Subject: Desktop pick and place machine for our rental fleet

We rent prototyping equipment to small electronics firms, and we want 150 desktop pick and place machines a year for surface-mount boards. A unit changes hands every few weeks, and most users have never run one. They will drive the axes across and along the board into their ends at full speed, and that must not break anything.

The machine should take boards up to 300 x 250 mm. It should place parts from 0402 chips to packages 15 mm square, weighing up to 5 g, within 0.1 mm of where they belong, and allow by itself for how the board and each part happen to lie. It should travel at 300 mm/s.

Our users' jobs need at least 60 tapes of 8 mm, six of 12 mm and one each of 16 and 24 mm, all to EIA-481 and all loaded at once. The reels hang on our own stands beside the bench. Cover film and empty tape must clear themselves away from the board without anyone tending them.

On the bench there is room for 1,100 mm in width, 1,100 mm in depth and 500 mm in height. Two fitters lift the machine off a trolley, so it must stay under 60 kg. It works indoors, in a dry room with some paper dust from the tapes.

Each site has a 230 V socket, compressed air at 6 bar through an 8 mm hose, and a PC with USB that runs the job. An emergency stop on the front must take the power from every motor.

## Design

## What the brief decides

At a pitch of 12 mm for 8 mm tape, and 4 mm more than its width for any other, the tapes need 60 x 12 + 6 x 16 + 20 + 28 = 864 mm of edge. That sets the layout more than the board does. Accuracy of 0.1 mm and careless users set the drives.

| Main choice | Taken | Rejected, and why |
|---|---|---|
| Tapes | Banks on the left, right and rear | One rear bank: beam and X motor need 361 mm beyond their travel, so 864 + 361 = 1,225 mm, over the 1,100 allowed |
| Motion | Beam moves in Y, head in X, board lies still | Moving board: the head then keeps to one line and can't reach three banks |
| X and Y drive | Ball screws, 10 mm lead | Belt at 40 mm a turn: 10 µm per encoder count against 2.5, and its tension needs watching between rentals |
| Feeding | One travelling pusher per bank | A drive per tape: at least 68 of them, 12 mm apart. A pin on the head: it stops placing while it feeds |

## Room for boards and tapes

Each side bank has 32 lanes of 8 mm. The rear has seven of 8, seven of 12, two of 16 and two of 24. The pick lines lie 200 mm left and right of the middle and 195 mm behind it. Both nozzles reach 201 mm to each side and from 284 mm in front to 200 mm behind, so either serves every lane.

Tapes and board lie 28 mm above the deck. Empty side tape turns back under its lane block; rear tape runs under chip tray and board and out at the front.

## A gantry over running tape

Side tapes cross beneath the Y rails, so these can't rest on a wall. Two 20 mm profile rails span 540 mm, measured between the middles of posts outside the banks. The right rail also bears the overhanging X motor. With the head at that end it carries about 5 kg and sags by 50 N x 540³ / (48 x 206,000 x 8,000) = 0.10 mm. The sprung nozzle tips take up that height.

The aluminium beam is 48 x 25 mm, pocketed from beneath. A 1.3 kg head bends it by 13 x 580³ / (48 x 69,000 x 34,000) = 0.02 mm.

The single Y screw lies inside the right rail, clear of the board. The beam's left end therefore follows only through the stiffness of the carriages. That saves a second screw and motor, which must be added if the left end misses 0.1 mm.

## Forces and crashes

300 mm/s at 10 mm lead is 1,800 rpm; a 5 mm lead would need 3,600.

| Axis | Needs | Has |
|---|---|---|
| Y | 7 kg x 3 m/s² = 21 N, plus friction and rotor | 340 N, if the 4.5 N m motor gives 340 x 0.01 / (2π x 0.9) = 0.60 N m at speed |
| X | 1.3 kg x 3 m/s² = 4 N, plus the same | 250 N, for 0.44 N m from a 2 N m motor |
| Z | 20 N x 7.2 mm = 0.14 N m | 0.28 N m at rest, less at speed |
| Nozzle rotation | Under 0.001 N m for a 5 g part | 0.018 N m at rest |
| Pusher travel | 30 N x 6.4 mm = 0.19 N m | 0.28 N m at rest, less at speed |
| Push | 8 N tape brake and up to 4.5 N film | 2 x 28 mm² x 0.6 MPa = 34 N |
| Side take-up | 32 x 3.2 N x 10.5 mm = 1.1 N m | 1.5 + 1 N m |
| Rear take-up | (7 x 3.2 N + 11 x 4.8 N) x 10.5 mm = 0.8 N m | 1 + 1 N m |

The axis drivers trip at 1.2 N m, or 680 N, but should one fail to trip, the stalled Y motor pushes with 4.5 x 2π x 0.9 / 0.01 = 2,500 N. The rear pillar takes this 78 mm above the deck. Its long foot has its front screws 73 mm from the rear edge, so each pulls 2,500 x 78 / (73 x 2) = 1,340 N, well within an M5's strength. The front pillar's buffer sits 98 mm up. The two screws under the pillar itself are only 10 mm from its front edge, and alone would each pull 2,500 x 98 / (10 x 2) = 12,000 N, which breaks an M5 of class 8.8. So the pillar has a foot toward the rear with two more, 31 and 45 mm from that edge. Even if these bear it all, the outer one pulls 2,500 x 98 x 45 / (31² + 45²) = 3,700 N. The foot is 18 mm wide, to pass between a deck screw and the cable hole of the Y home switch. Paired angular-contact bearings fix each screw axially. Rubber buffers end the Y travel and polyurethane rings the X travel. I estimate 3 J in a Y runaway, most of it in the rotor.

## Two nozzles on one pinion

The nozzles stand 24 mm apart. Two 15 mm parts turning side by side sweep 21.2 mm, so they clear. Two 42 mm Z motors wouldn't fit at that spacing. One motor turns a pinion between two racks instead: one nozzle rises as the other falls, and the balanced slides need no brake. The price is that only one nozzle can be down at a time.

Hollow-shaft motors turn the nozzles and carry the vacuum. A camera under the head finds the board's marks; one in the deck sees how each part lies.

## Feeding and peeling

The pusher carriage runs on two 9 mm rails by belt. Its air cylinder drives a sprung pawl into the sprocket holes, 4 mm of tape per stroke. Drawn back, the pawl lifts clear to change lanes.

Polyurethane wheels, on one shaft per bank, pull the film, each under a steel spring arm. They slip once the film is taut, so one shaft serves lanes that feed at different times.

## Pieces at 150 machines a year

| Pieces | Material | Process and what it asks |
|---|---|---|
| Housing, floor pan, service cover | Steel DC01, 1.5 mm | Laser and powder coat; the first two are also folded. Open corners, clinch nuts |
| Deck | 6061-T6, 8 mm | Laser outline, holes in a jig |
| Beam, posts, pillars, end blocks, arms, lane blocks | 6061-T6 | Milling; locating faces together in one set-up |
| Head shelf, camera and stepper brackets | 5052-H32 | Laser and brake |
| Tape covers, film combs, board spring | 301 spring strip | Laser and forming; brushed edges on covers and combs |
| Racks; pinion | C45; brass | Laser or turning, then gear cutting |
| Take-up shafts | C45 | Turning, blackened |
| Film wheels | TPU | Moulding: 84 x 150 = 12,600 a year pay for tools |
| Overlay, keypad | Polycarbonate | Laser |

Rails, screws, bearings, motors, cylinders, chains, cameras, pump, valves and supplies are bought.

## Cables and hoses

One chain runs from a rear post to the beam, a second along the beam to the head. Both carry the head cable, the camera lead and two vacuum tubes. Each pusher's air tubes come over a bent steel mast. A relay cuts the 36 V and 24 V motor rails, the second of which also feeds the vacuum pump and the housing fan; logic stays on.

## Building and servicing it

1. Fit supplies, drivers, air units and main board to the floor pan, then add the housing.
2. Build the beam around its screws, and each bank around its take-up shaft.
3. Fit the banks, board holder, posts, rails and beam to the deck.
4. Screw down the deck; add motors, head and chains.
5. Close the rear service cover.

The filter, air valves, relay and hub lie behind that cover. Supplies, drivers and main board need the deck or floor pan off, which is slow for a rental workshop.

## Check against the brief

| Target | Verdict |
|---|---|
| 1,100 x 1,100 x 500 mm | Met without the hood: 966 x 941 x about 420 mm, over motors and head cable |
| Under 60 kg | Met by estimate without the hood: about 50 kg, to be weighed |
| Board 300 x 250 mm | Met: 350 x 290 mm |
| Tapes | Met: 71 of 8 mm, seven of 12, two each of 16 and 24 |
| 0402 chips | Met for size: the fine nozzle's 0.4 mm bore leaves (0.5 - 0.4) / 2 = 0.05 mm of the chip's width on each side, where a 0.8 mm bore would be wider than the chip. To be tested: picking chips up that close to their middle |
| 15 mm packages | Met: 2.8 mm between two turning parts |
| 5 g | Met with the wide nozzle: 3.1 mm² x 0.07 MPa = 0.22 N against 0.05 N. The fine one holds only 0.009 N |
| 0.1 mm, with correction for board and part | To be tested, above all at the beam's left end |
| 300 mm/s | To be tested: motor torque at 1,800 rpm |
| Crashes | To be tested on the buffers |
| EIA-481 film | To be tested: I expect a pull of 1.2 N at the seal of 8 mm tape, which may hold with 1.0 N. That would be too little for wider tape, which may hold with 1.3 N, so its spring arms are 10.5 mm wide instead of 7 and pull with 1.2 x 10.5 / 7 = 1.8 N. The tape brake must still hold against it |
| Empty tape and film clear themselves | To be tested with stiff tape. The rear's 24 mm tapes and one of its 16 mm tapes come out above the jog keys, so a guide past them has to be worked out |
| Paper dust | To be tested: wipers on the Y carriages, a filter before the pump |
| 230 V, 6 bar through 8 mm hose, USB | Met: C14 inlet and two 230 V supplies; 8 mm union, regulator and valves for 7 bar; USB B socket |
| Stop | Met for every motor that drives an axis, a pusher or a take-up, and for the vacuum pump and the housing fan; missed for the fan in the motor supply, which stays on with the mains. It is one relay, not a two-channel safety circuit. Two monitored contactors in series must replace it, and the motor supply must be a fanless one. Where the contactors and their leads fit among the cables, and how such a supply sheds its heat, has to be worked out |

The moving beam has no guard, which matters with new users. It needs a clear hood with slots for the tapes and a switch in the stop circuit. How it opens, and fits into 1,100 x 1,100 x 500 mm and the 10 kg left, has to be worked out.

The model below still lacks the hood, the contactors, the fanless supply and the guide for rear tape, and I won't release it without them.

design.py (build123d, millimetres) builds the pieces and their assembly, and ends with product, the parts list, where each made piece names the folder of its shop programs. Part 1 of 5:

FILE: design.py
"""Benchtop SMT pick and place machine: a ball-screw gantry with two nozzles over three pusher-fed tape banks."""

import math
from collections import defaultdict
from functools import cache
from itertools import zip_longest

from build123d import *


# Sizes are in the operator's frame: x to the right, y to the rear, z up. TURN stands the machine with its front toward +x.
TURN = Rot(0, 0, 90)
UP, DOWN, LEFT, RIGHT, FRONT, BACK = (0, 0, 1), (0, 0, -1), (-1, 0, 0), (1, 0, 0), (0, -1, 0), (0, 1, 0)
BOTH = (-1, 1)

# Metric screws: pitch, clearance hole, counterbore
PITCH = {2: 0.4, 3: 0.5, 4: 0.7, 5: 0.8, 6: 1}
CLEARANCE = {2: 2.4, 3: 3.4, 4: 4.5, 5: 5.5}
COUNTERBORE = {3: 6.5, 4: 8, 5: 9.5}
SUNK_HEAD = 11.2  # ISO 10642 M5
CLINCH_HOLE = {3: 4.2, 4: 5.4, 5: 6.4}
DOWEL, DOWEL_TIGHT, DOWEL_SLIP = 4, 3.98, 4.02  # ISO 2338
PIN, PIN_L, PIN_TIGHT, PIN_FREE = 3, 16, 2.98, 3.03  # ISO 2338
LEAD_IN, MOTOR_BORE, LOOSE_BORE = 0.5, 5.02, 8.1

# Housing
BODY_W, BODY_D, BODY_TOP = 600, 700, 118
FOOT_H, SKIRT_H, SLOPE = 12, 30, 45
SHEET, HOUSING_BEND, PAN_BEND = 1.5, 2, 1.5
SEAM = 0.5
SIDE, END = BODY_W / 2, BODY_D / 2
SLOPE_FOOT = FOOT_H + SKIRT_H
SLOPE_L = (BODY_TOP - SLOPE_FOOT) / math.sin(math.radians(SLOPE))
SLOPE_TOP_Y = -END + SLOPE_L * math.cos(math.radians(SLOPE))
HATCH = ((-263, 263), (-235, 300))  # under the deck
PAN_TOP, PAN_RIM = FOOT_H + SHEET, 24
PAN_SCREW_Y, PAN_SCREW_Z = (-270, -30, 210), 26
FEET = [(i * 265, j * 310) for i in BOTH for j in BOTH]
SIDE_GROMMETS = [(-225, 92), (255, 92)]  # y, z
REAR_GROMMETS = [(-215, 88), (205, 88), (255, 88)]  # x, z
GROMMET_HOLE, GROMMET_BORE = 30, 24
INLET_AT, SWITCH_AT, GAUGE_AT = (275, 55), (322, 46), (315, 92)  # y, z on the left wall
AIR_AT, USB_AT, FAN_AT = (-225, 48), (-90, 60), (60, 74)  # x, z on the rear wall
SERVICE_OPENING, SERVICE_LAP = (340, 66), (14, 4)  # behind a cover that carries the fan and the USB socket
SERVICE_SCREWS = [(i * 177, z) for i in BOTH for z in (48, 78)]
INLET_HOLES, USB_HOLES, FAN_HOLES, GAUGE_HOLES = 40, 28, 50, 44

# Control panel: x, and the distance up the slope
PANEL = Location(Plane((0, -END, SLOPE_FOOT), x_dir=RIGHT, z_dir=(0, -math.sin(math.radians(SLOPE)), math.cos(math.radians(SLOPE)))))
OVERLAY_T, KEYPAD_T, KEYPAD_X = 0.3, 0.5, (-237, -38)
STOP_AT, STOP_HOLE, STOP_TRAVEL = (-266, 52), 22.3, 4
DISPLAY_AT, DISPLAY_SIZE = (-182, 60), (76, 14)
JOG_AT, JOG_STEP = (-96, 62), 25
WHITE_KEYS = [(JOG_AT[0] + i * JOG_STEP, JOG_AT[1] + j * JOG_STEP) for i, j in ((0, 1), (-1, 0), (1, 0), (0, -1))]
BLUE_KEYS = [JOG_AT] + [(DISPLAY_AT[0] + k * 36, 25) for k in (-1, 0, 1)]
PANEL_LAMPS = [(x, s + 14) for x, s in BLUE_KEYS[1:]] + [(DISPLAY_AT[0] + k * 19, 77) for k in (-1.5, -0.5, 0.5, 1.5)]
KEY_HOLE, LAMP_HOLE = 10.4, 3
PANEL_BOARD = ((-234, -58), (14, 98))
PANEL_POSTS = [(x, s) for x in (-200, -128) for s in (19, 91)] + [(-76, 42), (-76, 82), (-229, 52)]
PANEL_SOCKET = (-160, 42)
BOARD_T, STANDOFF_L = 1.6, 12

# On the floor pan: middle, size and fixing holes of each unit
MOTOR_SUPPLY_AT, LOGIC_SUPPLY_AT, RELAY_AT = (-200, 60), (-200, -160), (-60, 220)
DRIVER_AT = [(210, 220), (210, 70)]
MAIN_BOARD_AT, MAIN_BOARD_SIZE = (10, 20), (200, 130)
MAIN_POSTS = [(i * 95, j * 60) for i in (-1, 0, 1) for j in BOTH]
SOCKETS = {"relay": (-91, 40), "left stepper": (-91, 19), "left take-up 1": (-91, 4), "left take-up 2": (-91, -8), "left home": (-91, -21), "supply": (-91, -40),
           "rear stepper": (-80, 57), "rear take-up 1": (-65, 57), "rear take-up 2": (-53, 57), "rear home": (-40, 57), "push valves": (-24, 57), "fan": (-11, 57),
           "usb": (14, 57), "x home": (29, 57), "head": (62, 57),
           "y driver": (91, 42), "x driver": (91, 21), "right stepper": (91, 2), "right take-up 1": (91, -13), "right take-up 2": (91, -25), "right home": (91, -38),
           "panel": (-76, -57), "stop": (-57, -57), "ring light": (-45, -57), "motor rail": (-29, -58), "hub": (-15, -57),
           "vacuum valve 1": (14, -57), "vacuum valve 2": (45, -57), "pump": (62, -57), "y home": (78, -57)}
VACUUM_SENSOR_AT = [(14, -40), (45, -40)]
HUB_AT, PUMP_AT, FILTER_AT, TEE_AT, VALVE_BLOCK_AT = (40, 200), (200, -150), (100, 290), (95, -200), (-170, 280)
VACUUM_VALVE_AT = [(20, -150), (55, -150)]
EARTH_AT, HOUSING_EARTH_Z = (-265, 235), 62
UNIT_HOLES = {"Motor supply": [(i * 25, j * 75) for i in BOTH for j in BOTH], "Logic supply": [(0, j * 39) for j in BOTH],
              "Stop relay": [(i * 20, 0) for i in BOTH], "Axis driver": [(0, j * 50) for j in BOTH], "USB hub": [(i * 25, 0) for i in BOTH],
              "Vacuum pump": [(0, j * 30) for j in BOTH], "Air filter": [(i * 15, 0) for i in BOTH], "Vacuum tee": [(i * 8, 0) for i in BOTH],
              "Vacuum valve": [(0, j * 12) for j in BOTH], "Valve block": [(i * 25, 0) for i in BOTH]}
UNITS = [("Motor supply", MOTOR_SUPPLY_AT), ("Logic supply", LOGIC_SUPPLY_AT), ("Stop relay", RELAY_AT), *[("Axis driver", p) for p in DRIVER_AT],
         ("USB hub", HUB_AT), ("Vacuum pump", PUMP_AT), ("Air filter", FILTER_AT), ("Vacuum tee", TEE_AT),
         *[("Vacuum valve", p) for p in VACUUM_VALVE_AT], ("Valve block", VALVE_BLOCK_AT)]

# Deck
DECK_T, DECK_Y = 8, (-272, 348)
DECK_TOP = BODY_TOP + DECK_T
DECK_SCREWS = [(i * x, y) for i in BOTH for x, y in ((272, -228), (272, 10), (272, 250), (288, 336), (80, 322))] + [(208, 336)]
WORK_H = 28  # tapes and board above the deck; spent tape runs beneath them
FIXTURE_AT, FIXTURE_PITCH, FIXTURE_COUNT = (-57.5, -132.5), 35, 6  # a grid of blind threads for board supports
UP_CAMERA_AT, RING_D, RING_HOLES, RING_FLANGE = (-158, 176), 50, 20, 1.5
CAMERA_U, CAMERA_DROP, CAMERA_EAR, CAMERA_HOLES, CAMERA_SHEET = 68, 46, 42, 14, 2
DECK_BUSH_AT, BUSH_HOLE = (240, -224), 8

# Profile rails: width, height, hole pitch, screw, counterbore depth, and the carriage's width, height, clearance below
HGR20 = dict(w=20, h=17.5, pitch=60, screw=5, sunk=8.5, block_w=44, block_h=30, under=4.6, thread=6)
MGN15 = dict(w=15, h=10, pitch=40, screw=3, sunk=4.5, block_w=32, block_h=16, under=4, thread=4)
MGN9 = dict(w=9, h=6.5, pitch=20, screw=3, sunk=3.5, block_w=20, block_h=10, under=2, thread=3)
HGH20CA_HOLES, MGN15H_HOLES, MGN9H_HOLES, MGN9C_HOLES = (32, 36), (25, 25), (15, 16), (15, 10)  # across, along

# Stepper motors: frame, hole square, pilot, screw
NEMA34, NEMA23, NEMA17, NEMA8 = (86, 69.6, 73, 5), (57, 47.14, 38.1, 4), (42, 31, 22, 3), (20, 16, 15, 2)
BEARING_608, BEARING_688 = (8, 22, 7), (8, 16, 5)  # the angular-contact 708A has the sizes of a 608
SEAT_608, SEAT_688 = BEARING_608[1] - 0.01, BEARING_688[1] - 0.01  # K7

# Ball screws SFU1210
SCREW_D, LEAD, JOURNAL_D, TAIL_D = 12, 10, 8, 6
NUT_D, NUT_L, NUT_FLANGE = 24, 30, 10
NUT_HOLES = [(i * 13.9, j * 8) for i in BOTH for j in BOTH]
SPACER_L, LOCK_NUT_L, COUPLING_AT = 2, 4, 11
SHIM_T, BEARING_PROUD = 0.2, 2  # the outer fixed bearing stands proud, as the motor bracket's pilot
FIXED_L = 2 * BEARING_608[2] + SHIM_T
BRACKET_SUNK = 6
BRACKET_L, BRACKET_HOLES = 49, [(i * 23, j * 9) for i in BOTH for j in BOTH]
COUPLING_ROOM, BRACKET_WINDOW_W, BRACKET_WINDOW_Z = 33, 36, (6, 45)
X_COUPLING, Y_COUPLING = (25, 30), (30, 35)  # diameter and length; the Y motor's 14 mm shaft ends flush with its hub, short of the spider
MOTOR_PLATE_T, MOTOR_PLATE_GRIP, X_MOTOR_L, Y_MOTOR_L = 20, 13, 102, 150

# Y axis
RAIL_X, Y_RAIL_L, Y_RAIL_MID = 290, 600, 30
POST_W, POST_L, POST_H = 20, 44, 64
POST_Y = (-240, 300)
POST_SCREW, POST_DOWEL, POST_CROSS_HOLE = 7, 15, (14, 58)
FOOT_HOLE_H, FOOT_SLOT, FOOT_SLOT_H = 10, 1, 9  # for the two dowels under each post and pillar
Y_SCREW_X, Y_SCREW_H = 251, 78
FRONT_PILLAR_X, FRONT_PILLAR_Y, FRONT_PILLAR_H = (240, 279), (-270, -250), 112
FRONT_FOOT, FRONT_FOOT_SCREWS = ((-12.5, 5.5), (0, 41.5), (0, 18)), [(-3.5, y) for y in (21, 35)]  # holds the pillar if the Y motor stalls against its buffer
REAR_PILLAR_W, REAR_PILLAR_Y, REAR_PILLAR_H = 56, (330, 348), 136
GUSSET_L, GUSSET_H, GUSSET_SCREWS = 68, (20, 48), [(i * 19, y) for i in BOTH for y in (-64, 1)]  # the foot that takes the Y thrust
GUSSET_DOWEL_Y = -30
BUFFER_D, BUFFER_L, BUFFER_STUD = 20, 20, 10  # takes the 3 J of a runaway at 300 mm/s in 8 mm, with under 1 kN
FRONT_BUFFER_AT, REAR_BUFFER_AT = (256, 98), (246, 112)  # x, and the height above the deck
Y_SENSOR_H, Y_TARGET_Z, Y_TARGET_OUT = 40.5, -45, 8
Y_RANGE, Y_LOADING = (-54, 430), 336  # for a change of board the head stands behind the largest one

# Beam, about the X screw's axis
BEAM_Y, X_SCREW_RISE = -148, 14
X_SCREW_Z = DECK_TOP + POST_H + HGR20["block_h"] + X_SCREW_RISE
BEAM = Pos(0, BEAM_Y, X_SCREW_Z)
BEAM_L, BEAM_W, BEAM_Z = 624, 48, (19, 44)
X_RAIL_L, X_RAIL_Z, X_RAIL_SHOULDER = 495, sum(BEAM_Z) / 2, 2
LEFT_BLOCK_X, RIGHT_BLOCK_X, RIGHT_BLOCK_W = (-BEAM_L / 2, -250), (236, 324), 55
Y_NUT_Z = DECK_TOP + Y_SCREW_H - X_SCREW_Z
BEAM_TIES = [(i * 258, j * 18) for i in BOTH for j in BOTH]
BEAM_DOWELS, DOWEL_L = [(i * x, 0) for i in BOTH for x in (266, 302)], 16
CARRIAGE_SCREWS = [(k * RAIL_X + i * HGH20CA_HOLES[0] / 2, j * HGH20CA_HOLES[1] / 2) for k in BOTH for i in BOTH for j in BOTH]
X_SENSOR_AT = (-232, -17)
STOP_RING_D, STOP_RING_BORE, STOP_RING_L = 24, 15, 10  # a polyurethane buffer round each end of the X screw
STOP_RING_GAP, STOP_RING_SEAT, STOP_RING_HELD, STOP_RING_ROOM = 0.5, 24.2, 1.5, 28  # only its foot is held, so that it can bulge
STOP_WASHER_T = 2.5  # ISO 7092, size 14: it carries the left ring over the floating bearing
HEAD_X, X_REACH = -155, 213  # both nozzles reach both side banks
X_RANGE = (-X_REACH - HEAD_X, X_REACH - HEAD_X)

# Head, about the middle of its plate's front face, level with the X screw
HEAD_T, HEAD_W, HEAD_Z = 8, 50, (-18, 102)
HEAD_FOOT_W, HEAD_WAIST, HEAD_RIB = 46, (8, 16), 1.2  # the narrow foot passes the front pillar; the Z rails lie against the rib
HEAD_OUT = BEAM_W / 2 + MGN15["block_h"] + HEAD_T
HEAD = BEAM * Pos(HEAD_X, -HEAD_OUT, 0)
NUT_BRACKET_W, NUT_BRACKET_H = 36, 30
NUT_BRACKET_SCREWS, DOWN_CAMERA_SCREWS, CAMERA_FLANGE = (-8, 8), [(i * 19, HEAD_T / 2) for i in BOTH], 2
NOZZLE_X, NOZZLE_OUT, Z_TRAVEL, SLIDE_W = 12, 34, 14, 22
Z_RAIL_L, Z_RAIL_MID, Z_MOTOR_Z, Z_SENSOR_AT = 75, 21.5, 78, (-21, 75)
MODULE, PINION_TEETH, PINION_W, BACKLASH = 0.8, 18, 6, 0.08
PINION_R = MODULE * PINION_TEETH / 2
RACK_T, RACK_GAPS, Z_BACK_T, Z_SHELF_T, Z_FOOT = 4, 15, 5.5, 4, -31
R_MOTOR_L, AIR_CAP_H = 30, 16
SEAL_D, SEAL_BORE, SEAL_L, SEAL_FLOAT, SEAL_PLAY = 9, 5.03, 4, 0.3, 0.1
HOLDER_D, HOLDER_L, HOLDER_DROP, COLLAR_D, COLLAR_FLOOR = 10, 18, 1, 14, 2
NOZZLE_L, NOZZLES = 16.5, {"Fine nozzle": (1.4, 0.8, 0.7, 0.4), "Wide nozzle": (3.5, 2, 3.5, 2)}  # stem and its bore, tip and its bore
SENSING_AT = 13  # from a home switch's screw
SHELF_T, SHELF_Y, SHELF_SCREW = 2, (-6, 74), 8
HEAD_BOARD_AT, HEAD_BOARD_SIZE, HEAD_POSTS = (0, 16), (64, 50), [(i * 20, j * 18) for i in BOTH for j in BOTH]
HEAD_SOCKETS = {"chain": (0, 8), "r1": (-7.5, -19), "r2": (7.5, -19), "z": (26, 0), "z home": (-26, 0)}

# Cable chains: pitch, height, width, hinges in the loop, length of the outer cover, half the spacing of the end screws
X_CHAIN = dict(pitch=20, h=15, w=27, loop=8, cover=15, screws=6)
Y_CHAIN = dict(pitch=28, h=20, w=40, loop=5, cover=26.6, screws=10)
CHAIN_WALL, CHAIN_LIFT = 1.5, 1
STILL_LINKS = 14  # at the fixed end of each chain, where the loop never comes
X_CHAIN_START, X_CHAIN_RUNS = (218, 10.5), (24, 4)  # on the beam; links before and after the loop
Y_CHAIN_X, Y_CHAIN_RUNS, Y_CHAIN_CAMBER, Y_CHAIN_RISING = 270, (23, 4), 4, 12
CHAIN_POST_W, CHAIN_POST_T, CHAIN_POST_FOOT, CHAIN_POST_SCREWS = 46, 12, 109, [(i * 7 - 5, 122) for i in BOTH]

# Tape banks, about the middle of the pick line on the deck: x runs outboard, y along the bank.
# EIA-481: the sprocket holes lie on the left, seen the way the tape runs, so toward -y
PICK_X, PICK_Y, SIDE_BANK_Y = 200, 195, 4
SIDE_TAPES, REAR_TAPES = (8,) * 32, (8,) * 7 + (12,) * 7 + (16, 16, 24, 24)
SPROCKET_EDGE, POCKET_OFF = 1.75, 1.25  # EIA-481 tape: from its edge to the holes, and from its middle to the pockets
HALF_SPAN = {SIDE_TAPES: 195, REAR_TAPES: 165}  # to the inside of the side plates
LANES_MID = {SIDE_TAPES: 0, REAR_TAPES: -12}  # the rear tapes pass beside the upward camera
ARM_X, ARM_W, ARM_T = (8, 200), 20, 12
RISER_X, RISER_H = (66.5, 164), 29  # tapes and films pass under the pusher's rails
RIB, LANE_PLAY, LANE_LEDGES = 4, 0.4, (1, 0.5)  # EIA-481: a tape is 0.3 over its width at most, and flat for 0.6 beside its pockets
LANE_ENTRY, LANE_EXIT = 66, {SIDE_TAPES: -8, REAR_TAPES: -12}
NARROW_DEPTHS, WIDE_DEPTHS = (1.2, 4), (0.7, 6.5)  # ledges and floor: only 8 mm tape is paper, 1.1 thick at most
LANE_SCREW_X, LANE_DOWEL_X, LONG_DOWEL_L = (16, 50), 33, 32
DOWEL_SLOT, DOWEL_SLOT_H, DOWEL_RELIEF, ARM_HOLE = 1.5, 7, 8, 6.5  # they take up the error in a bank's length
COVER_T, COVER_END, COVER_SCREW_X = 0.5, 62, (-4.5, 34)
WINDOW_END, WINDOW_EDGE = 1.5, 1.6  # by so much a pick window is smaller than its tape is wide: at each end, and on the holes' side
FINGER_ROOT_X, FINGER_W, FINGER_HEAD, FINGER_GAP, FINGER_BEND, FINGER_DIP = 30, 4.8, 4, 0.8, 2, 7.5
FEED_SLOT_X, FEED_SLOT_W = (36, 49), 1.6
TAPE_GUIDE = {SIDE_TAPES: (13.5, 170, 2), REAR_TAPES: (30, 30, 8)}  # radius, angle and leg of the cover's rolled edge
PUSHER_RAIL_X, BELT_X, BRACKET_SCREW_X, BANK_SENSOR_X = (100, 157), 136, (117.5, 138), 72
PLATE_T, PLATE_SCREW_X, MAST_X = 5, (168, 194), 181
TAKE_UP_X, TAKE_UP_Z = 255, -21
WHEEL_D, WHEEL_FLANGE, SHAFT_D, WHEEL_GRIP = 21, 24, 8, 0.3
WHEEL_SEAT, SHAFT_CHAMFER = 14, 1  # the take-up shaft under its wheels
SHOULDER_IN, JOURNAL_OUT, TAKE_UP_COUPLING = 3.5, 17, (25, 25)  # from the inside of a side plate; diameter and length
WHEEL_PITCH = {"Side film wheel": 12, "Rear film wheel": 16}
SPACER_TUBE, SPACER_WALL, MOTOR_STANDOFF, GEAR_MOTOR_HOLES = 40, 3, 28, 15
BAR_W, BAR_T, BAR_SCREW, COMB_CLAMP_T = 16, 8, 4.5, 4
COMB_T, COMB_ARM_W, WIDE_ARM_W, COMB_ROOT, COMB_REACH, COMB_TIP = 0.6, 7, 10.5, 13, 35, 5  # wide arms for tapes over 8 mm
COMB_SLOPE, COMB_BEND, COMB_DIP, COMB_FREE = 20, 3, 10, 7  # each arm is bent 7 degrees further than it sits, and presses with about 4 N, a wide one with 6 N
COMB = (Pos(TAKE_UP_X, 0, TAKE_UP_Z) * Rot(0, COMB_SLOPE + COMB_DIP, 0) * Pos(-COMB_REACH, 0, WHEEL_D / 2 - COMB_BEND)
        * Rot(0, -COMB_DIP, 0) * Pos(-COMB_ROOT, 0, COMB_BEND))
CARRIAGE_X, CARRIAGE_W, CARRIAGE_T, NOTCH_L, NOTCH_W = (73, 169), 30, 6, 14, 5
FLAG_X, FLAG_W, FLAG_Y, FLAG_T, FLAG_SCREW = BANK_SENSOR_X + SENSING_AT, 9.6, (-4, 16), 1, 9
CARRIAGE_Z = RISER_H + MGN9["block_h"]
PULLEY_D, BELT_T, BELT_W, BELT_TRAVEL = 12.2, 1.4, 6, 40  # GT2, 20 teeth
BELT_Z = CARRIAGE_Z + CARRIAGE_T + BELT_T + PULLEY_D / 2
STEPPER_OUT, STEPPER_BRACKET_T, STEPPER_FACE_X = 54, 2.5, 150.5
CLAMP_SCREW, CYLINDER_X, CYLINDER_SCREW_X, CYLINDER_L, CYLINDER_H, PUSH_STROKE = 6, 80, (100, 115), 42, 15, 10
MAST_D, MAST_WALL, MAST_REACH, MAST, LOW_MAST = 10, 1, 180, (138, 60), (60, 35)  # height, bend radius
GEAR_MOTOR_L, LONG_GEAR_MOTOR_L = 95, 150

# The pawl, drawn back; its own sizes are from its pivot, as it stands when it pushes
PAWL_HOLDER_X, PAWL_HOLDER_Z, PAWL_SLIT, PAWL_SLIT_TOP, PAWL_SCREWS = (57, 72), (31, 56), 1, 45, [(i * 4.5, 52) for i in BOTH]
PIVOT_AT, CAM_PIN_AT = (66, 36), (77, CARRIAGE_Z + CARRIAGE_T / 2)  # x, z
PAWL_T, PAWL_LIFT, PAWL_TAIL, CAM_RAMP = 0.8, 11, 22.5, 18
TOOTH_AT, TOOTH_LAND, TOOTH_H = (-18.6, -9.8), 0.4, 4
PAWL_SPRING = dict(wire=0.3, outer=3, active_coils=14, free_length=14, fitted_length=10)  # 0.3 N at the tooth
PAWL_SPRING_AT = (61, 40)

# Board holder
BOARD_RAIL_X, BOARD_RAIL_L, BOARD_RAIL_MID, BOARD_POST_H = 163, 380, -93, 8
BOARD_RAIL_SCREWS = (-160, -60, 60, 160)
BAR_L, LEDGE, SPRUNG_LEDGE = 350, 3, 4.5
WORK_BOARD, BOARD_CORNER = (180, 140), (-BAR_L / 2, -246)  # every board lies in the front left corner, which the camera reaches
WORK_BOARD_AT = (BOARD_CORNER[0] + WORK_BOARD[0] / 2, BOARD_CORNER[1] + WORK_BOARD[1] / 2)
FRONT_BAR_L, FRONT_BAR_W, FRONT_BAR_FOOT = 366, 24, 12
FRONT_BAR_SCREWS = [(i * (FRONT_BAR_L - FRONT_BAR_FOOT) / 2, -16) for i in BOTH]
SLIDING_BAR_W, BAR_BLOCK_Y, BAR_Z = 44, 16, BOARD_POST_H + MGN9["block_h"]
LEAF_X, LEAF_W, LEAF_T, LEAF_BEND, LEAF_LEAN, LEAF_PRESS, LEAF_ROOT = [k * 70 for k in range(-2, 3)], 20, 0.4, 2, 10, 0.5, (18, 32)
LOCK_W, LOCK_Y, LOCK_H, LOCK_FIXING_Y, LOCK_SCREW_AT, THUMB_L = 22, (32, 56), 12, 38, (50, -8.5), 10
FRONT_BAR = Pos(0, BOARD_CORNER[1] + LEDGE, DECK_TOP)
SLIDING_BAR = Pos(0, BOARD_CORNER[1] + WORK_BOARD[1] - LEDGE, DECK_TOP + BAR_Z)
TRAY_AT, TRAY_SIZE, TRAY_T, TRAY_FOOT = (0, 124), (BAR_L, 52, WORK_H), 7, 15
TRAY_SCREW = (BAR_L - TRAY_FOOT) / 2
DISH_AT, DISH_D, DISH_H, DISH_BORE, DISH_FLOOR = (211.5, -244), 54, 10, 51, 2  # out of the way of the spent tapes


def facing(point, way, across=None):
    """A place whose z axis points along way."""
    return Location(Plane(point, z_dir=way, x_dir=across) if across else Plane(point, z_dir=way))


def on_z(z, points, way=UP):
    return [facing((x, y, z), way) for x, y in points]


def on_y(y, points, way):
    return [facing((x, y, z), way) for x, z in points]


def on_x(x, points, way):
    return [facing((x, y, z), way) for y, z in points]


def sunk(places, depth):
    return [place * Pos(0, 0, -depth) for place in places]


def grid(across, along=None, at=(0, 0)):
    """The four corners of a hole pattern."""
    return [(at[0] + i * across / 2, at[1] + j * (along or across) / 2) for i in BOTH for j in BOTH]


def span(size, middle=0):
    return middle - size / 2, middle + size / 2


def row(count, pitch, middle=0):
    return [middle + (k - (count - 1) / 2) * pitch for k in range(count)]


def block(x, y, z, mode=Mode.ADD):
    with Locations((sum(x) / 2, sum(y) / 2, sum(z) / 2)):
        Box(abs(x[1] - x[0]), abs(y[1] - y[0]), abs(z[1] - z[0]), mode=mode)


def disc(d, z, at=(0, 0), mode=Mode.ADD):
    with Locations((*at, sum(z) / 2)):
        Cylinder(d / 2, abs(z[1] - z[0]), mode=mode)


def boss(places, d, height):
    with Locations(*places):
        Cylinder(d / 2, height, align=(Align.CENTER, Align.CENTER, Align.MIN))


def pocket(places, length, width, radius, depth):
    with BuildSketch(*places) as outline:
        RectangleRounded(length, width, radius)
    extrude(outline.sketch, amount=-depth, mode=Mode.SUBTRACT)


def drill(places, d, depth):
    with Locations(*places):
        Cylinder(d / 2, depth, align=(Align.CENTER, Align.CENTER, Align.MAX), mode=Mode.SUBTRACT)


def countersink(places, d, hole):
    with Locations(*places):
        Cone(hole / 2, d / 2, (d - hole) / 2, align=(Align.CENTER, Align.CENTER, Align.MAX), mode=Mode.SUBTRACT)


def tap(places, size, depth):
    """A blind thread, with its tapping hole two pitches deeper."""
    drill(places, size, depth)
    drill(places, size - PITCH[size], depth + 2 * PITCH[size])


def counterbore(places, size, through, depth):
    drill(places, CLEARANCE[size], through)
    drill(places, COUNTERBORE[size], depth)


def seat(places, d, depth):
    """A bore that locates something, with its lead-in."""
    drill(places, d, depth)
    countersink(places, d + 2 * LEAD_IN, d)


def dowel_hole(places, depth, d=DOWEL_SLIP):
    seat(places, d, depth)
    drill(places, DOWEL - 0.2, depth + 1)


def dowel_slot(at, height):
    """Locates in x only; it is relieved from beneath."""
    with BuildSketch(Pos(*at)) as slot:
        SlotCenterToCenter(DOWEL_SLOT, DOWEL_SLIP, rotation=90)
    extrude(slot.sketch, amount=height, mode=Mode.SUBTRACT)
    drill(on_z(0, [at], DOWN), DOWEL_RELIEF, height - DOWEL_SLOT_H)


def turned(profile):
    """Revolves a profile of (diameter, z) about z."""
    with BuildSketch(Plane.XZ) as section:
        Polygon(*[(d / 2, z) for d, z in profile], align=None)
    revolve(section.sketch, Axis.Z)


def setback(t, radius, angle=90):
    return (radius + t) * math.tan(math.radians(abs(angle)) / 2)


def fold(point, outward, normal, length, t, radius, angle=90):
    """Bends a sheet toward normal at an edge of its underside; returns the flange's underside, with y running on from the bend."""
    edge = Plane(point, x_dir=Vector(outward).cross(Vector(normal)), z_dir=normal).location
    centre = Pos(0, 0, t + radius if angle > 0 else -radius)
    with BuildSketch(edge * Rot(90, 0, 0)) as section:
        Rectangle(length, t, align=(Align.CENTER, Align.MIN))
    line = Plane(edge * centre)
    revolve(section.sketch, Axis(line.origin, line.x_dir * math.copysign(1, angle)), abs(angle))
    return Plane(edge * centre * Rot(angle, 0, 0) * centre.inverse())


def flange(plane, width, length, t):
    with BuildSketch(plane) as leg:
        Rectangle(width, length, align=(Align.CENTER, Align.MIN))
    extrude(leg.sketch, amount=t)
    return plane.origin + plane.y_dir * length, plane.y_dir, plane.z_dir


def chain_path(start, chain, bends):
    """The place of each link: x along it, z toward the inside of the loop. bends: the angle at each hinge."""
    places = [start]
    for angle in bends:
        places.append(places[-1] * Pos(chain["pitch"], 0, 0) * Rot(0, -angle, 0))
    return places


def chain_bends(chain, runs, rolled=0):
    """The hinges' angles once the loop has rolled so many links toward the fixed end."""
    first = runs[0] - rolled
    return [180 / chain["loop"] * max(0, min(k + 1, first + chain["loop"]) - max(k, first)) for k in range(1, sum(runs) + chain["loop"])]


def chain_foot(chain):
    return chain["h"] / 2 + CHAIN_LIFT


X_LINKS = chain_path(BEAM * facing((*X_CHAIN_START, BEAM_Z[1] + chain_foot(X_CHAIN)), UP, LEFT), X_CHAIN, chain_bends(X_CHAIN, X_CHAIN_RUNS))
Y_BENDS = chain_bends(Y_CHAIN, Y_CHAIN_RUNS)
Y_BENDS[0], Y_BENDS[Y_CHAIN_RISING] = -Y_CHAIN_CAMBER, Y_CHAIN_CAMBER
Y_CHAIN_FALL = -chain_path(facing((0, 0, 0), DOWN, FRONT), Y_CHAIN, Y_BENDS)[-1].position.Z
CHAIN_POST_Y = REAR_PILLAR_Y[1] + CHAIN_POST_T / 2
CHAIN_POST_H = X_SCREW_Z + BEAM_Z[1] + Y_CHAIN_FALL - DECK_TOP - CHAIN_POST_FOOT
Y_LINKS = chain_path(facing((Y_CHAIN_X, CHAIN_POST_Y, X_SCREW_Z + BEAM_Z[1] + chain_foot(Y_CHAIN) + Y_CHAIN_FALL), DOWN, FRONT), Y_CHAIN, Y_BENDS)


def chain_screws(chain, link, frame, last):
    """Where an end link is screwed down, in frame's x and y."""
    points = [(frame.inverse() * link * Pos(chain["pitch"] * last, i * chain["screws"], 0)).position for i in BOTH]
    return [(round(p.X, 2), round(p.Y, 2)) for p in points]


SHELF_TOP = (HEAD.inverse() * X_LINKS[-1]).position.Z - chain_foot(X_CHAIN)


def rail_holes(rail, length):
    return row(int((length - 10) // rail["pitch"]) + 1, rail["pitch"])


def arm_y(tapes):
    return HALF_SPAN[tapes] + PLATE_T + ARM_W / 2


def lanes_width(tapes):
    return sum(w + RIB for w in tapes)


def ribs(tapes):
    return [LANES_MID[tapes] + lanes_width(tapes[:k]) - lanes_width(tapes) / 2 for k in range(len(tapes) + 1)]


def lanes(tapes):
    """Middle and tape width of each lane."""
    return [(rib + (w + RIB) / 2, w) for rib, w in zip(ribs(tapes), tapes)]


def sprocket_line(tapes, lane):
    y, width = lanes(tapes)[lane]
    return y - width / 2 + SPROCKET_EDGE


def cover_screws(tapes):
    return [(x, y) for x in COVER_SCREW_X for y in ribs(tapes)]


def comb_screws(tapes):
    return [(0, y) for y in row(5, lanes_width(tapes) / 4 - 6, LANES_MID[tapes])]


# name, place, size, tapes, the end that has the stepper
BANKS = [("left", Pos(-PICK_X, SIDE_BANK_Y, DECK_TOP) * Rot(0, 0, 180), "Side", SIDE_TAPES, -1),
         ("right", Pos(PICK_X, SIDE_BANK_Y, DECK_TOP), "Side", SIDE_TAPES, 1),
         ("rear", Pos(0, PICK_Y, DECK_TOP) * Rot(0, 0, 90), "Rear", REAR_TAPES, 1)]
POSTS = [Pos(i * RAIL_X, y, DECK_TOP) for i in BOTH for y in POST_Y]
FRONT_PILLAR = Pos(sum(FRONT_PILLAR_X) / 2, sum(FRONT_PILLAR_Y) / 2, DECK_TOP)
REAR_PILLAR = Pos(Y_SCREW_X, sum(REAR_PILLAR_Y) / 2, DECK_TOP)
STANDING = [post * Rot(0, 0, 90) for post in POSTS] + [FRONT_PILLAR]


def plan(frame, points):
    """Points of a frame, seen from above."""
    return [(round((p := (frame * Pos(x, y, 0)).position).X, 3), round(p.Y, 3)) for x, y in points]


STANDING_SCREWS = [p for foot in STANDING for p in plan(foot, [(i * POST_SCREW, 0) for i in BOTH])] + plan(REAR_PILLAR, GUSSET_SCREWS) + plan(FRONT_PILLAR, FRONT_FOOT_SCREWS)
STANDING_DOWELS = [p for foot in STANDING + [REAR_PILLAR * Pos(0, GUSSET_DOWEL_Y, 0)] for p in plan(foot, [(i * POST_DOWEL, 0) for i in BOTH])]
FIXTURE_HOLES = [(x, y) for x in row(FIXTURE_COUNT, FIXTURE_PITCH, FIXTURE_AT[0]) for y in row(FIXTURE_COUNT, FIXTURE_PITCH, FIXTURE_AT[1])]
BOARD_RAIL_HOLES = [(i * BOARD_RAIL_X, BOARD_RAIL_MID + y) for i in BOTH for y in BOARD_RAIL_SCREWS]
RING_SCREWS = [(UP_CAMERA_AT[0] + i * RING_HOLES, UP_CAMERA_AT[1] + i * RING_HOLES) for i in BOTH]
CAMERA_SCREWS = [(UP_CAMERA_AT[0] + i * CAMERA_EAR, UP_CAMERA_AT[1]) for i in BOTH]
TRAY_SCREWS = [(TRAY_AT[0] + i * TRAY_SCREW, TRAY_AT[1]) for i in BOTH]
UNIT_SCREWS = [(x + dx, y + dy) for name, (x, y) in UNITS for dx, dy in UNIT_HOLES[name]]
GROMMETS = [place for i in BOTH for place in on_x(i * SIDE, SIDE_GROMMETS, (i, 0, 0))] + on_y(END, REAR_GROMMETS, BACK)
PAN_SCREWS = [place for i in BOTH for place in on_x(i * SIDE, [(y, PAN_SCREW_Z) for y in PAN_SCREW_Y], (i, 0, 0))]
INLET, SWITCH, GAUGE = (facing((-SIDE, *p), LEFT, BACK) for p in (INLET_AT, SWITCH_AT, GAUGE_AT))
HOUSING_EARTH = facing((-SIDE, EARTH_AT[1], HOUSING_EARTH_Z), RIGHT, BACK)
AIR, SERVICE = (facing((x, END, z), BACK, RIGHT) for x, z in (AIR_AT, (0, FAN_AT[1])))
USB, FAN = (facing((x, END + SHEET, z), BACK, RIGHT) for x, z in (USB_AT, FAN_AT))


def pair(place, spacing):
    return [place * Pos(i * spacing / 2, 0, 0) for i in BOTH]


def on_panel(points, height=0):
    return [PANEL * Pos(x, s, height) for x, s in points]


# ---------------------------------------------------------------- base

@cache
def make_housing():
    back, half_back = setback(SHEET, HOUSING_BEND), setback(SHEET, HOUSING_BEND, SLOPE)
    top_y, between = (SLOPE_TOP_Y + half_back, END - back), BODY_W - 2 * (SHEET + SEAM)
    with BuildPart() as housing:
        block(span(BODY_W - 2 * back), top_y, (BODY_TOP - SHEET, BODY_TOP))
        slope = fold((0, top_y[0], BODY_TOP), FRONT, DOWN, BODY_W - 2 * back - 4, SHEET, HOUSING_BEND, SLOPE)
        skirt = fold(*flange(slope, between, SLOPE_L - 2 * half_back, SHEET), between, SHEET, HOUSING_BEND, 90 - SLOPE)
        flange(skirt, between, SKIRT_H - half_back, SHEET)
        rear = fold((0, top_y[1], BODY_TOP), BACK, DOWN, BODY_W - 2 * back - 4, SHEET, HOUSING_BEND)
        flange(rear, between, BODY_TOP - FOOT_H - back, SHEET)
        for i in BOTH:
            fold((i * (SIDE - back), sum(top_y) / 2, BODY_TOP), (i, 0, 0), DOWN, top_y[1] - top_y[0] - 4, SHEET, HOUSING_BEND)
            with BuildSketch(Plane.YZ.offset(i * SIDE)) as wall:
                Polygon((-END, FOOT_H), (END, FOOT_H), (END, BODY_TOP - back), (SLOPE_TOP_Y - back, BODY_TOP - back), (-END, SLOPE_FOOT), align=None)
            extrude(wall.sketch, amount=-i * SHEET)
        pocket([Pos(0, sum(HATCH[1]) / 2, BODY_TOP)], HATCH[0][1] - HATCH[0][0], HATCH[1][1] - HATCH[1][0], 20, SHEET)
        drill(on_z(BODY_TOP, DECK_SCREWS), CLINCH_HOLE[5], SHEET)
        drill(PAN_SCREWS, CLEARANCE[4], SHEET)
        drill(GROMMETS, GROMMET_HOLE, SHEET)
        # Control panel
        drill(on_panel([STOP_AT]), STOP_HOLE, SHEET)
        drill(on_panel(WHITE_KEYS + BLUE_KEYS), KEY_HOLE, SHEET)
        drill(on_panel(PANEL_LAMPS), LAMP_HOLE, SHEET)
        drill(on_panel(PANEL_POSTS), CLINCH_HOLE[3], SHEET)
        pocket(on_panel([DISPLAY_AT]), DISPLAY_SIZE[0] + 1, DISPLAY_SIZE[1] + 1, 0.5, SHEET)
        # IEC 60320 C14 inlet, rocker switch, gauge, air inlet, service opening
        pocket([INLET], 28, 32, 1, SHEET)
        pocket([SWITCH], 19.2, 12.9, 0.2, SHEET)
        drill([GAUGE], 33, SHEET)
        drill([AIR], 14.3, SHEET)
        drill([HOUSING_EARTH * Pos(0, 0, SHEET)], 4, SHEET)  # earth stud
        drill(pair(INLET, INLET_HOLES) + pair(GAUGE, GAUGE_HOLES), CLEARANCE[3], SHEET)
        pocket([SERVICE], *SERVICE_OPENING, 6, SHEET)
        drill(on_y(END, SERVICE_SCREWS, BACK), CLINCH_HOLE[4], SHEET)
    return housing.part


@cache
def make_service_cover():
    with BuildPart() as cover:
        with BuildSketch(SERVICE):
            RectangleRounded(*[size + 2 * lap for size, lap in zip(SERVICE_OPENING, SERVICE_LAP)], 4)
        extrude(amount=SHEET)
        pocket([USB], 14, 13, 1, SHEET)
        drill(pair(USB, USB_HOLES), CLEARANCE[3], SHEET)
        drill(on_y(END + SHEET, SERVICE_SCREWS, BACK) + [FAN * Pos(x, y, 0) for x, y in grid(FAN_HOLES)], CLEARANCE[4], SHEET)
        for y in row(7, 7):
            pocket([FAN * Pos(0, y, 0)], 2 * round(math.sqrt(27 ** 2 - y ** 2)), 4, 1.9, SHEET)
    return cover.part


@cache
def make_floor_pan():
    back = setback(SHEET, PAN_BEND)
    half_w, half_d = SIDE - SHEET - back, END - SHEET - SEAM - back
    with BuildPart() as pan:
        block((-half_w, half_w), (-half_d, half_d), (0, SHEET))
        for i in BOTH:
            flange(fold((i * half_w, 0, 0), (i, 0, 0), UP, 2 * half_d - 6, SHEET, PAN_BEND), 2 * half_d - 6, PAN_RIM - back, SHEET)
            flange(fold((0, i * half_d, 0), (0, i, 0), UP, 2 * half_w - 6, SHEET, PAN_BEND), 2 * half_w - 6, PAN_RIM - back, SHEET)
        drill([Pos(0, 0, -FOOT_H) * place for place in sunk(PAN_SCREWS, SHEET)], CLINCH_HOLE[4], SHEET)
        drill(on_z(SHEET, FEET), CLINCH_HOLE[5], SHEET)
        drill(on_z(SHEET, UNIT_SCREWS), CLEARANCE[4], SHEET)
        drill(on_z(SHEET, plan(Pos(*MAIN_BOARD_AT), MAIN_POSTS)), CLINCH_HOLE[3], SHEET)
        drill(on_z(SHEET, [EARTH_AT]), 4, SHEET)
        pocket([Pos(x, -270, SHEET) for x in row(20, 12)], 4, 50, 1.9, SHEET)  # air inlet
    return pan.part


def panel_film(x, t, stop):
    with BuildPart() as film:
        with BuildSketch():
            with Locations((sum(x) / 2, SLOPE_L / 2)):
                RectangleRounded(x[1] - x[0], round(SLOPE_L) - 5, 1)
            with Locations(*WHITE_KEYS, *BLUE_KEYS):
                Circle(KEY_HOLE / 2, mode=Mode.SUBTRACT)
            with Locations(*PANEL_LAMPS):
                Circle(LAMP_HOLE / 2, mode=Mode.SUBTRACT)
            with Locations(DISPLAY_AT):
                RectangleRounded(DISPLAY_SIZE[0] + 1, DISPLAY_SIZE[1] + 1, 0.5, mode=Mode.SUBTRACT)
            if stop:
                with Locations(STOP_AT):
                    Circle(STOP_HOLE / 2, mode=Mode.SUBTRACT)
        extrude(amount=t)
    return film.part


@cache
def make_overlay():
    return panel_film(span(BODY_W - 4), OVERLAY_T, stop=True)


@cache
def make_keypad():
    return panel_film(KEYPAD_X, KEYPAD_T, stop=False)


def bare_board(x, y, holes):
    with BuildPart() as board:
        block(x, y, (0, BOARD_T))
        drill(on_z(BOARD_T, holes), 3.2, BOARD_T)
    return board.part


@cache
def make_panel_board():
    return bare_board(*PANEL_BOARD, PANEL_POSTS)


@cache
def make_main_board():
    return bare_board(span(MAIN_BOARD_SIZE[0]), span(MAIN_BOARD_SIZE[1]), MAIN_POSTS)


@cache
def make_head_board():
    return bare_board(span(HEAD_BOARD_SIZE[0]), span(HEAD_BOARD_SIZE[1]), HEAD_POSTS)


@cache
def make_deck():
    bank_screws = [p for _, bank, _, tapes, _ in BANKS for p in plan(bank, [(x, j * arm_y(tapes)) for x in LANE_SCREW_X for j in BOTH])]
    bank_dowels = [p for _, bank, _, tapes, _ in BANKS for p in plan(bank, [(LANE_DOWEL_X, j * arm_y(tapes)) for j in BOTH])]
    with BuildPart() as deck:
        with BuildSketch():
            with Locations((0, sum(DECK_Y) / 2)):
                RectangleRounded(BODY_W, DECK_Y[1] - DECK_Y[0], 2)
            with Locations(UP_CAMERA_AT):
                Circle(RING_D / 2 + 0.5, mode=Mode.SUBTRACT)
        extrude(amount=DECK_T)
        for places in (on_z(DECK_T, DECK_SCREWS), on_z(0, STANDING_SCREWS, DOWN)):
            drill(places, CLEARANCE[5], DECK_T)
            countersink(places, SUNK_HEAD, CLEARANCE[5])
        drill(on_z(DECK_T, STANDING_DOWELS + bank_dowels), DOWEL_TIGHT, DECK_T)
        drill(on_z(DECK_T, bank_screws), 5, DECK_T)
        drill(on_z(DECK_T, plan(FRONT_BAR, FRONT_BAR_SCREWS) + TRAY_SCREWS + [DISH_AT]), 4, DECK_T)
        drill(on_z(DECK_T, BOARD_RAIL_HOLES + RING_SCREWS + CAMERA_SCREWS), 3, DECK_T)
        drill(on_z(DECK_T, [DECK_BUSH_AT]), BUSH_HOLE, DECK_T)
        tap(on_z(DECK_T, FIXTURE_HOLES), 3, 5)
    return deck.part


@cache
def make_camera_bracket():
    t, width = CAMERA_SHEET, 36
    back = setback(t, t)
    with BuildPart() as bracket:
        block(span(CAMERA_U - 2 * back), span(width), (0, t))
        for i in BOTH:
            leg = fold((i * (CAMERA_U / 2 - back), 0, 0), (i, 0, 0), UP, width, t, t)
            ear = fold(*flange(leg, width, CAMERA_DROP - 2 * back, t), width, t, t, -90)
            flange(ear, width, 16, t)
        drill(on_z(CAMERA_DROP, [(i * CAMERA_EAR, 0) for i in BOTH]), CLEARANCE[3], t)
        drill(on_z(t, [(i * CAMERA_HOLES, 0) for i in BOTH]), CLEARANCE[3], t)
    return bracket.part


# ---------------------------------------------------------------- gantry

def hole_and_slot(foot):
    """The hole places a foot on one dowel. The slot sets its direction on the other, and takes up the error in their distance."""
    hole, slot = pair(foot, 2 * POST_DOWEL)
    dowel_hole([hole], FOOT_HOLE_H)
    for width, depth, taper in ((DOWEL_SLIP, FOOT_SLOT_H, 0), (DOWEL_SLIP + 2 * LEAD_IN, LEAD_IN, 45)):
        with BuildSketch(slot) as outline:
            SlotCenterToCenter(FOOT_SLOT, width)
        extrude(outline.sketch, amount=-depth, taper=taper, mode=Mode.SUBTRACT)


def deck_fixing(along):
    """Two screws and two dowels from beneath the deck."""
    foot = facing((0, 0, 0), DOWN, along)
    tap(pair(foot, 2 * POST_SCREW), 5, 14)
    hole_and_slot(foot)


@cache
def make_rail_post():
    with BuildPart() as post:
        block(span(POST_W), span(POST_L), (0, POST_H))
        deck_fixing(BACK)
        tap([Pos(0, 0, POST_H)], 5, 13)
        drill(on_x(POST_W / 2, [(i * POST_CROSS_HOLE[0], POST_CROSS_HOLE[1]) for i in BOTH], RIGHT), CLEARANCE[3], POST_W)
    return post.part


@cache
def make_front_pillar():
    w, t, middle = FRONT_PILLAR_X[1] - FRONT_PILLAR_X[0], FRONT_PILLAR_Y[1] - FRONT_PILLAR_Y[0], FRONT_PILLAR.position.X
    axis = on_y(t / 2, [(Y_SCREW_X - middle, Y_SCREW_H)], BACK)
    with BuildPart() as pillar:
        block(span(w), span(t), (0, FRONT_PILLAR_H))
        block(*FRONT_FOOT)
        chamfer(pillar.edges().filter_by(Axis.Y).group_by(Axis.Z)[-1], 6)
        seat(axis, SEAT_688, BEARING_688[2])
        drill(axis, 12.5, 10)
        tap(on_y(t / 2, [(FRONT_BUFFER_AT[0] - middle, FRONT_BUFFER_AT[1])], BACK), 6, BUFFER_STUD + 2)
        tap(on_y(t / 2, [(Y_SCREW_X - middle, Y_SENSOR_H)], BACK), 3, 9)
        deck_fixing(RIGHT)
        tap(on_z(0, FRONT_FOOT_SCREWS, DOWN), 5, 14)
    return pillar.part


def fixed_bearing_seat(face, through):
    """Two 708A bearings, kept in by the motor bracket; face: where the screw's axis leaves."""
    seat([face], SEAT_608, FIXED_L - BEARING_PROUD)
    drill([face], 15, through)
    tap([face * Pos(x, y, 0) for x, y in BRACKET_HOLES], 4, 11)


@cache
def make_rear_pillar():
    t = REAR_PILLAR_Y[1] - REAR_PILLAR_Y[0]
    toe = -t / 2 - GUSSET_L
    with BuildPart() as pillar:
        with BuildSketch(Plane.YZ) as side:
            Polygon((toe, 0), (t / 2, 0), (t / 2, REAR_PILLAR_H), (-t / 2, REAR_PILLAR_H), (-t / 2, GUSSET_H[1]), (toe, GUSSET_H[0]), align=None)
            fillet(side.vertices().sort_by_distance((-t / 2, GUSSET_H[1]))[0], 10.5)
        extrude(amount=REAR_PILLAR_W / 2, both=True)
        fixed_bearing_seat(facing((0, t / 2, Y_SCREW_H), BACK, RIGHT), t)
        tap(on_y(t / 2, [(Y_CHAIN_X - Y_SCREW_X + x, z) for x, z in CHAIN_POST_SCREWS], BACK), 5, 12)
        drill(on_y(t / 2, [(REAR_BUFFER_AT[0] - Y_SCREW_X, REAR_BUFFER_AT[1])], BACK), 6, t)
        tap(on_z(0, GUSSET_SCREWS, DOWN), 5, 14)
        hole_and_slot(facing((0, GUSSET_DOWEL_Y, 0), DOWN, RIGHT))
    return pillar.part


@cache
def make_chain_post():
    with BuildPart() as post:
        block(span(CHAIN_POST_W), span(CHAIN_POST_T), (0, CHAIN_POST_H))
        drill(on_y(CHAIN_POST_T / 2, [(x, z - CHAIN_POST_FOOT) for x, z in CHAIN_POST_SCREWS], BACK), CLEARANCE[5], CHAIN_POST_T)
        tap(on_z(CHAIN_POST_H, [(i * Y_CHAIN["screws"], 0) for i in BOTH]), 3, 7)
    return post.part


@cache
def make_motor_bracket():
    frame, square, pilot, screw = NEMA23
    top = [Pos(0, 0, BRACKET_L)]
    with BuildPart() as bracket:
        block(span(frame), span(frame), (0, BRACKET_L))
        window = facing((0, frame / 2, sum(BRACKET_WINDOW_Z) / 2), BACK, RIGHT)
        pocket([window], BRACKET_WINDOW_W, BRACKET_WINDOW_Z[1] - BRACKET_WINDOW_Z[0], 6, frame)  # reaches the coupling
        seat(top, pilot + 0.1, 2.5)
        drill(top, COUPLING_ROOM, 9)
        drill(top, 18.5, BRACKET_L)
        seat([facing((0, 0, 0), DOWN)], BEARING_608[1] + 0.03, BEARING_PROUD)
        counterbore(on_z(BRACKET_L, BRACKET_HOLES), 4, BRACKET_L, BRACKET_SUNK)
        tap(on_z(BRACKET_L, grid(square)), screw, 11)
    return bracket.part


@cache
def make_motor_plate():
    frame, square, pilot, screw = NEMA34
    top = [Pos(0, 0, MOTOR_PLATE_T)]
    with BuildPart() as plate:
        with BuildSketch():
            RectangleRounded(frame, frame, 5)
        extrude(amount=MOTOR_PLATE_T)
        disc(NEMA23[2], (-2, 0))
        seat(top, pilot + 0.1, 2.5)
        drill(top, COUPLING_ROOM, MOTOR_PLATE_T + 2)
        counterbore(on_z(MOTOR_PLATE_T, BRACKET_HOLES), 4, MOTOR_PLATE_T, MOTOR_PLATE_T - MOTOR_PLATE_GRIP)
        drill(on_z(MOTOR_PLATE_T, grid(square)), screw, MOTOR_PLATE_T)
    return plate.part


@cache
def make_bearing_spacer():
    with BuildPart() as spacer:
        turned([(LOOSE_BORE, 0), (SCREW_D, 0), (SCREW_D, SPACER_L), (LOOSE_BORE, SPACER_L)])
    return spacer.part

@cache
def make_beam():
    with BuildPart() as beam:
        block(span(BEAM_L), span(BEAM_W), BEAM_Z)
        block(span(BEAM_L), (-BEAM_W / 2 - X_RAIL_SHOULDER, 0), (BEAM_Z[0], X_RAIL_Z - MGN15["w"] / 2))
        dowel_hole(on_z(BEAM_Z[0], BEAM_DOWELS, DOWN), 10)
        pocket([facing((0, 2.5, BEAM_Z[0]), DOWN, RIGHT)], 416, 31, 6, 19)
        counterbore(on_z(BEAM_Z[1], CARRIAGE_SCREWS + BEAM_TIES), 5, BEAM_Z[1] - BEAM_Z[0], 8.5)
        tap(on_z(BEAM_Z[1], chain_screws(X_CHAIN, X_LINKS[0], BEAM, False) + chain_screws(Y_CHAIN, Y_LINKS[-1], BEAM, True)), 3, 7)
        tap(on_y(-BEAM_W / 2, [(x, X_RAIL_Z) for x in rail_holes(MGN15, X_RAIL_L)], FRONT), 3, 7.5)
        tap(on_z(BEAM_Z[1], [X_SENSOR_AT]), 3, 8)
    return beam.part


def end_block_holes(side):
    drill(on_z(BEAM_Z[0], [p for p in CARRIAGE_SCREWS if p[0] * side > 0]), CLEARANCE[5], BEAM_Z[0] + X_SCREW_RISE)
    tap(on_z(BEAM_Z[0], [p for p in BEAM_TIES if p[0] * side > 0]), 5, 10)
    dowel_hole(on_z(BEAM_Z[0], [p for p in BEAM_DOWELS if p[0] * side > 0]), DOWEL_L / 2, DOWEL_TIGHT)


# The right buffer ring meets the nut bracket, the left one the nut's flange between its four screws
RIGHT_RING_X = X_REACH + NUT_BRACKET_W / 2 + STOP_RING_GAP + STOP_RING_L
LEFT_RING_X = -RIGHT_RING_X - NUT_FLANGE
FLOATING_X = LEFT_RING_X - STOP_WASHER_T


@cache
def make_left_end_block():
    axis = [facing((LEFT_BLOCK_X[1], 0, 0), RIGHT)]
    with BuildPart() as end:
        block(LEFT_BLOCK_X, span(BEAM_W), (-X_SCREW_RISE, BEAM_Z[0]))
        seat(axis, STOP_RING_SEAT, LEFT_BLOCK_X[1] - FLOATING_X)
        seat([facing((FLOATING_X, 0, 0), RIGHT)], SEAT_608, BEARING_608[2])
        drill(axis, 16, LEFT_BLOCK_X[1] - LEFT_BLOCK_X[0])
        end_block_holes(-1)
    return end.part


Y_TARGET = facing((Y_SCREW_X, -RIGHT_BLOCK_W / 2, Y_TARGET_Z), FRONT, RIGHT)


@cache
def make_right_end_block():
    nut = facing((Y_SCREW_X, RIGHT_BLOCK_W / 2, Y_NUT_Z), BACK, UP)
    inner = [facing((RIGHT_BLOCK_X[0], 0, 0), LEFT)]
    with BuildPart() as end:
        block(RIGHT_BLOCK_X, span(RIGHT_BLOCK_W), (-X_SCREW_RISE, BEAM_Z[0]))
        block(span(NUT_BRACKET_H, Y_SCREW_X), span(RIGHT_BLOCK_W), (Y_NUT_Z - 20, 0))
        fixed_bearing_seat(facing((RIGHT_BLOCK_X[1], 0, 0), RIGHT, BACK), RIGHT_BLOCK_X[1] - RIGHT_BLOCK_X[0])
        drill(inner, STOP_RING_SEAT, RIGHT_RING_X - RIGHT_BLOCK_X[0])
        drill(inner, STOP_RING_ROOM, RIGHT_RING_X - RIGHT_BLOCK_X[0] - STOP_RING_HELD)
        seat([nut], NUT_D + 0.03, NUT_L + 1)
        drill([nut], 15, RIGHT_BLOCK_W)
        tap([nut * Pos(x, y, 0) for x, y in NUT_HOLES], 4, 10)
        tap([Y_TARGET], 4, 9)
        end_block_holes(1)
    return end.part


# ---------------------------------------------------------------- head

X_BLOCK_SCREWS = grid(*MGN15H_HOLES, at=(0, X_RAIL_Z))
Z_MOTOR_SCREWS = grid(NEMA17[1], at=(0, Z_MOTOR_Z))
Z_BLOCK_SCREWS = grid(*MGN9H_HOLES, at=(0, Z_RAIL_MID))
X_NUT = facing((-NUT_BRACKET_W / 2, HEAD_OUT, 0), LEFT, BACK)
RACK_Y = (-MGN9["block_h"] - RACK_T, -MGN9["block_h"])
Z_SHELF_TOP = Z_FOOT + Z_SHELF_T


@cache
def make_head_plate():
    with BuildPart() as plate:
        with BuildSketch(Plane.XZ):
            side = [(HEAD_FOOT_W / 2, HEAD_Z[0]), (HEAD_FOOT_W / 2, HEAD_WAIST[0]), (HEAD_W / 2, HEAD_WAIST[1]), (HEAD_W / 2, HEAD_Z[1])]
            Polygon(*side, *[(-x, z) for x, z in side[::-1]], align=None)
        extrude(amount=-HEAD_T)
        block(span(2 * NOZZLE_X - MGN9["w"]), (-HEAD_RIB, 0), (HEAD_Z[0], Z_RAIL_MID + Z_RAIL_L / 2))
        counterbore(on_y(0, X_BLOCK_SCREWS + Z_MOTOR_SCREWS, FRONT), 3, HEAD_T, 3.5)
        counterbore(on_y(-HEAD_RIB, [(0, z) for z in NUT_BRACKET_SCREWS], FRONT), 4, HEAD_T + HEAD_RIB, 4.5 + HEAD_RIB)
        tap(on_z(HEAD_Z[0], DOWN_CAMERA_SCREWS, DOWN), 3, 7.5)
        drill(on_y(0, [(i * NOZZLE_X, Z_RAIL_MID + z) for i in BOTH for z in rail_holes(MGN9, Z_RAIL_L)], FRONT), 3, HEAD_T)
        drill(on_y(0, [(0, Z_MOTOR_Z)], FRONT), NEMA17[2] + 0.1, HEAD_T)
        tap(on_z(HEAD_Z[1], [(i * SHELF_SCREW, HEAD_T / 2) for i in BOTH]), 3, 7.5)
        drill(on_y(0, [Z_SENSOR_AT], FRONT), 3, HEAD_T)
    return plate.part


@cache
def make_nut_bracket():
    with BuildPart() as bracket:
        block(span(NUT_BRACKET_W), (HEAD_T, HEAD_OUT + 21), span(NUT_BRACKET_H))
        seat([X_NUT], NUT_D + 0.03, NUT_L + 1)
        drill([X_NUT], 15, NUT_BRACKET_W)
        tap([X_NUT * Pos(x, y, 0) for x, y in NUT_HOLES], 4, 10)
        tap(on_y(HEAD_T, [(0, z) for z in NUT_BRACKET_SCREWS], FRONT), 4, 10)
    return bracket.part


@cache
def make_z_bracket():
    back = (RACK_Y[0] - Z_BACK_T, RACK_Y[0])
    with BuildPart() as bracket:
        block(span(SLIDE_W), back, (Z_FOOT, Z_RAIL_MID + 14))
        block(span(SLIDE_W), (-NOZZLE_OUT - 12, back[1]), (Z_FOOT, Z_SHELF_TOP))
        drill(on_y(back[0], Z_BLOCK_SCREWS, FRONT), CLEARANCE[3], Z_BACK_T)
        drill(on_z(Z_SHELF_TOP, [(0, -NOZZLE_OUT)]), NEMA8[2] + 0.1, Z_SHELF_T)
        drill(on_z(Z_SHELF_TOP, grid(NEMA8[1], at=(0, -NOZZLE_OUT))), CLEARANCE[2], Z_SHELF_T)
    return bracket.part


RACK_PITCH_X, TOOTH_PITCH = NOZZLE_X - PINION_R, math.pi * MODULE
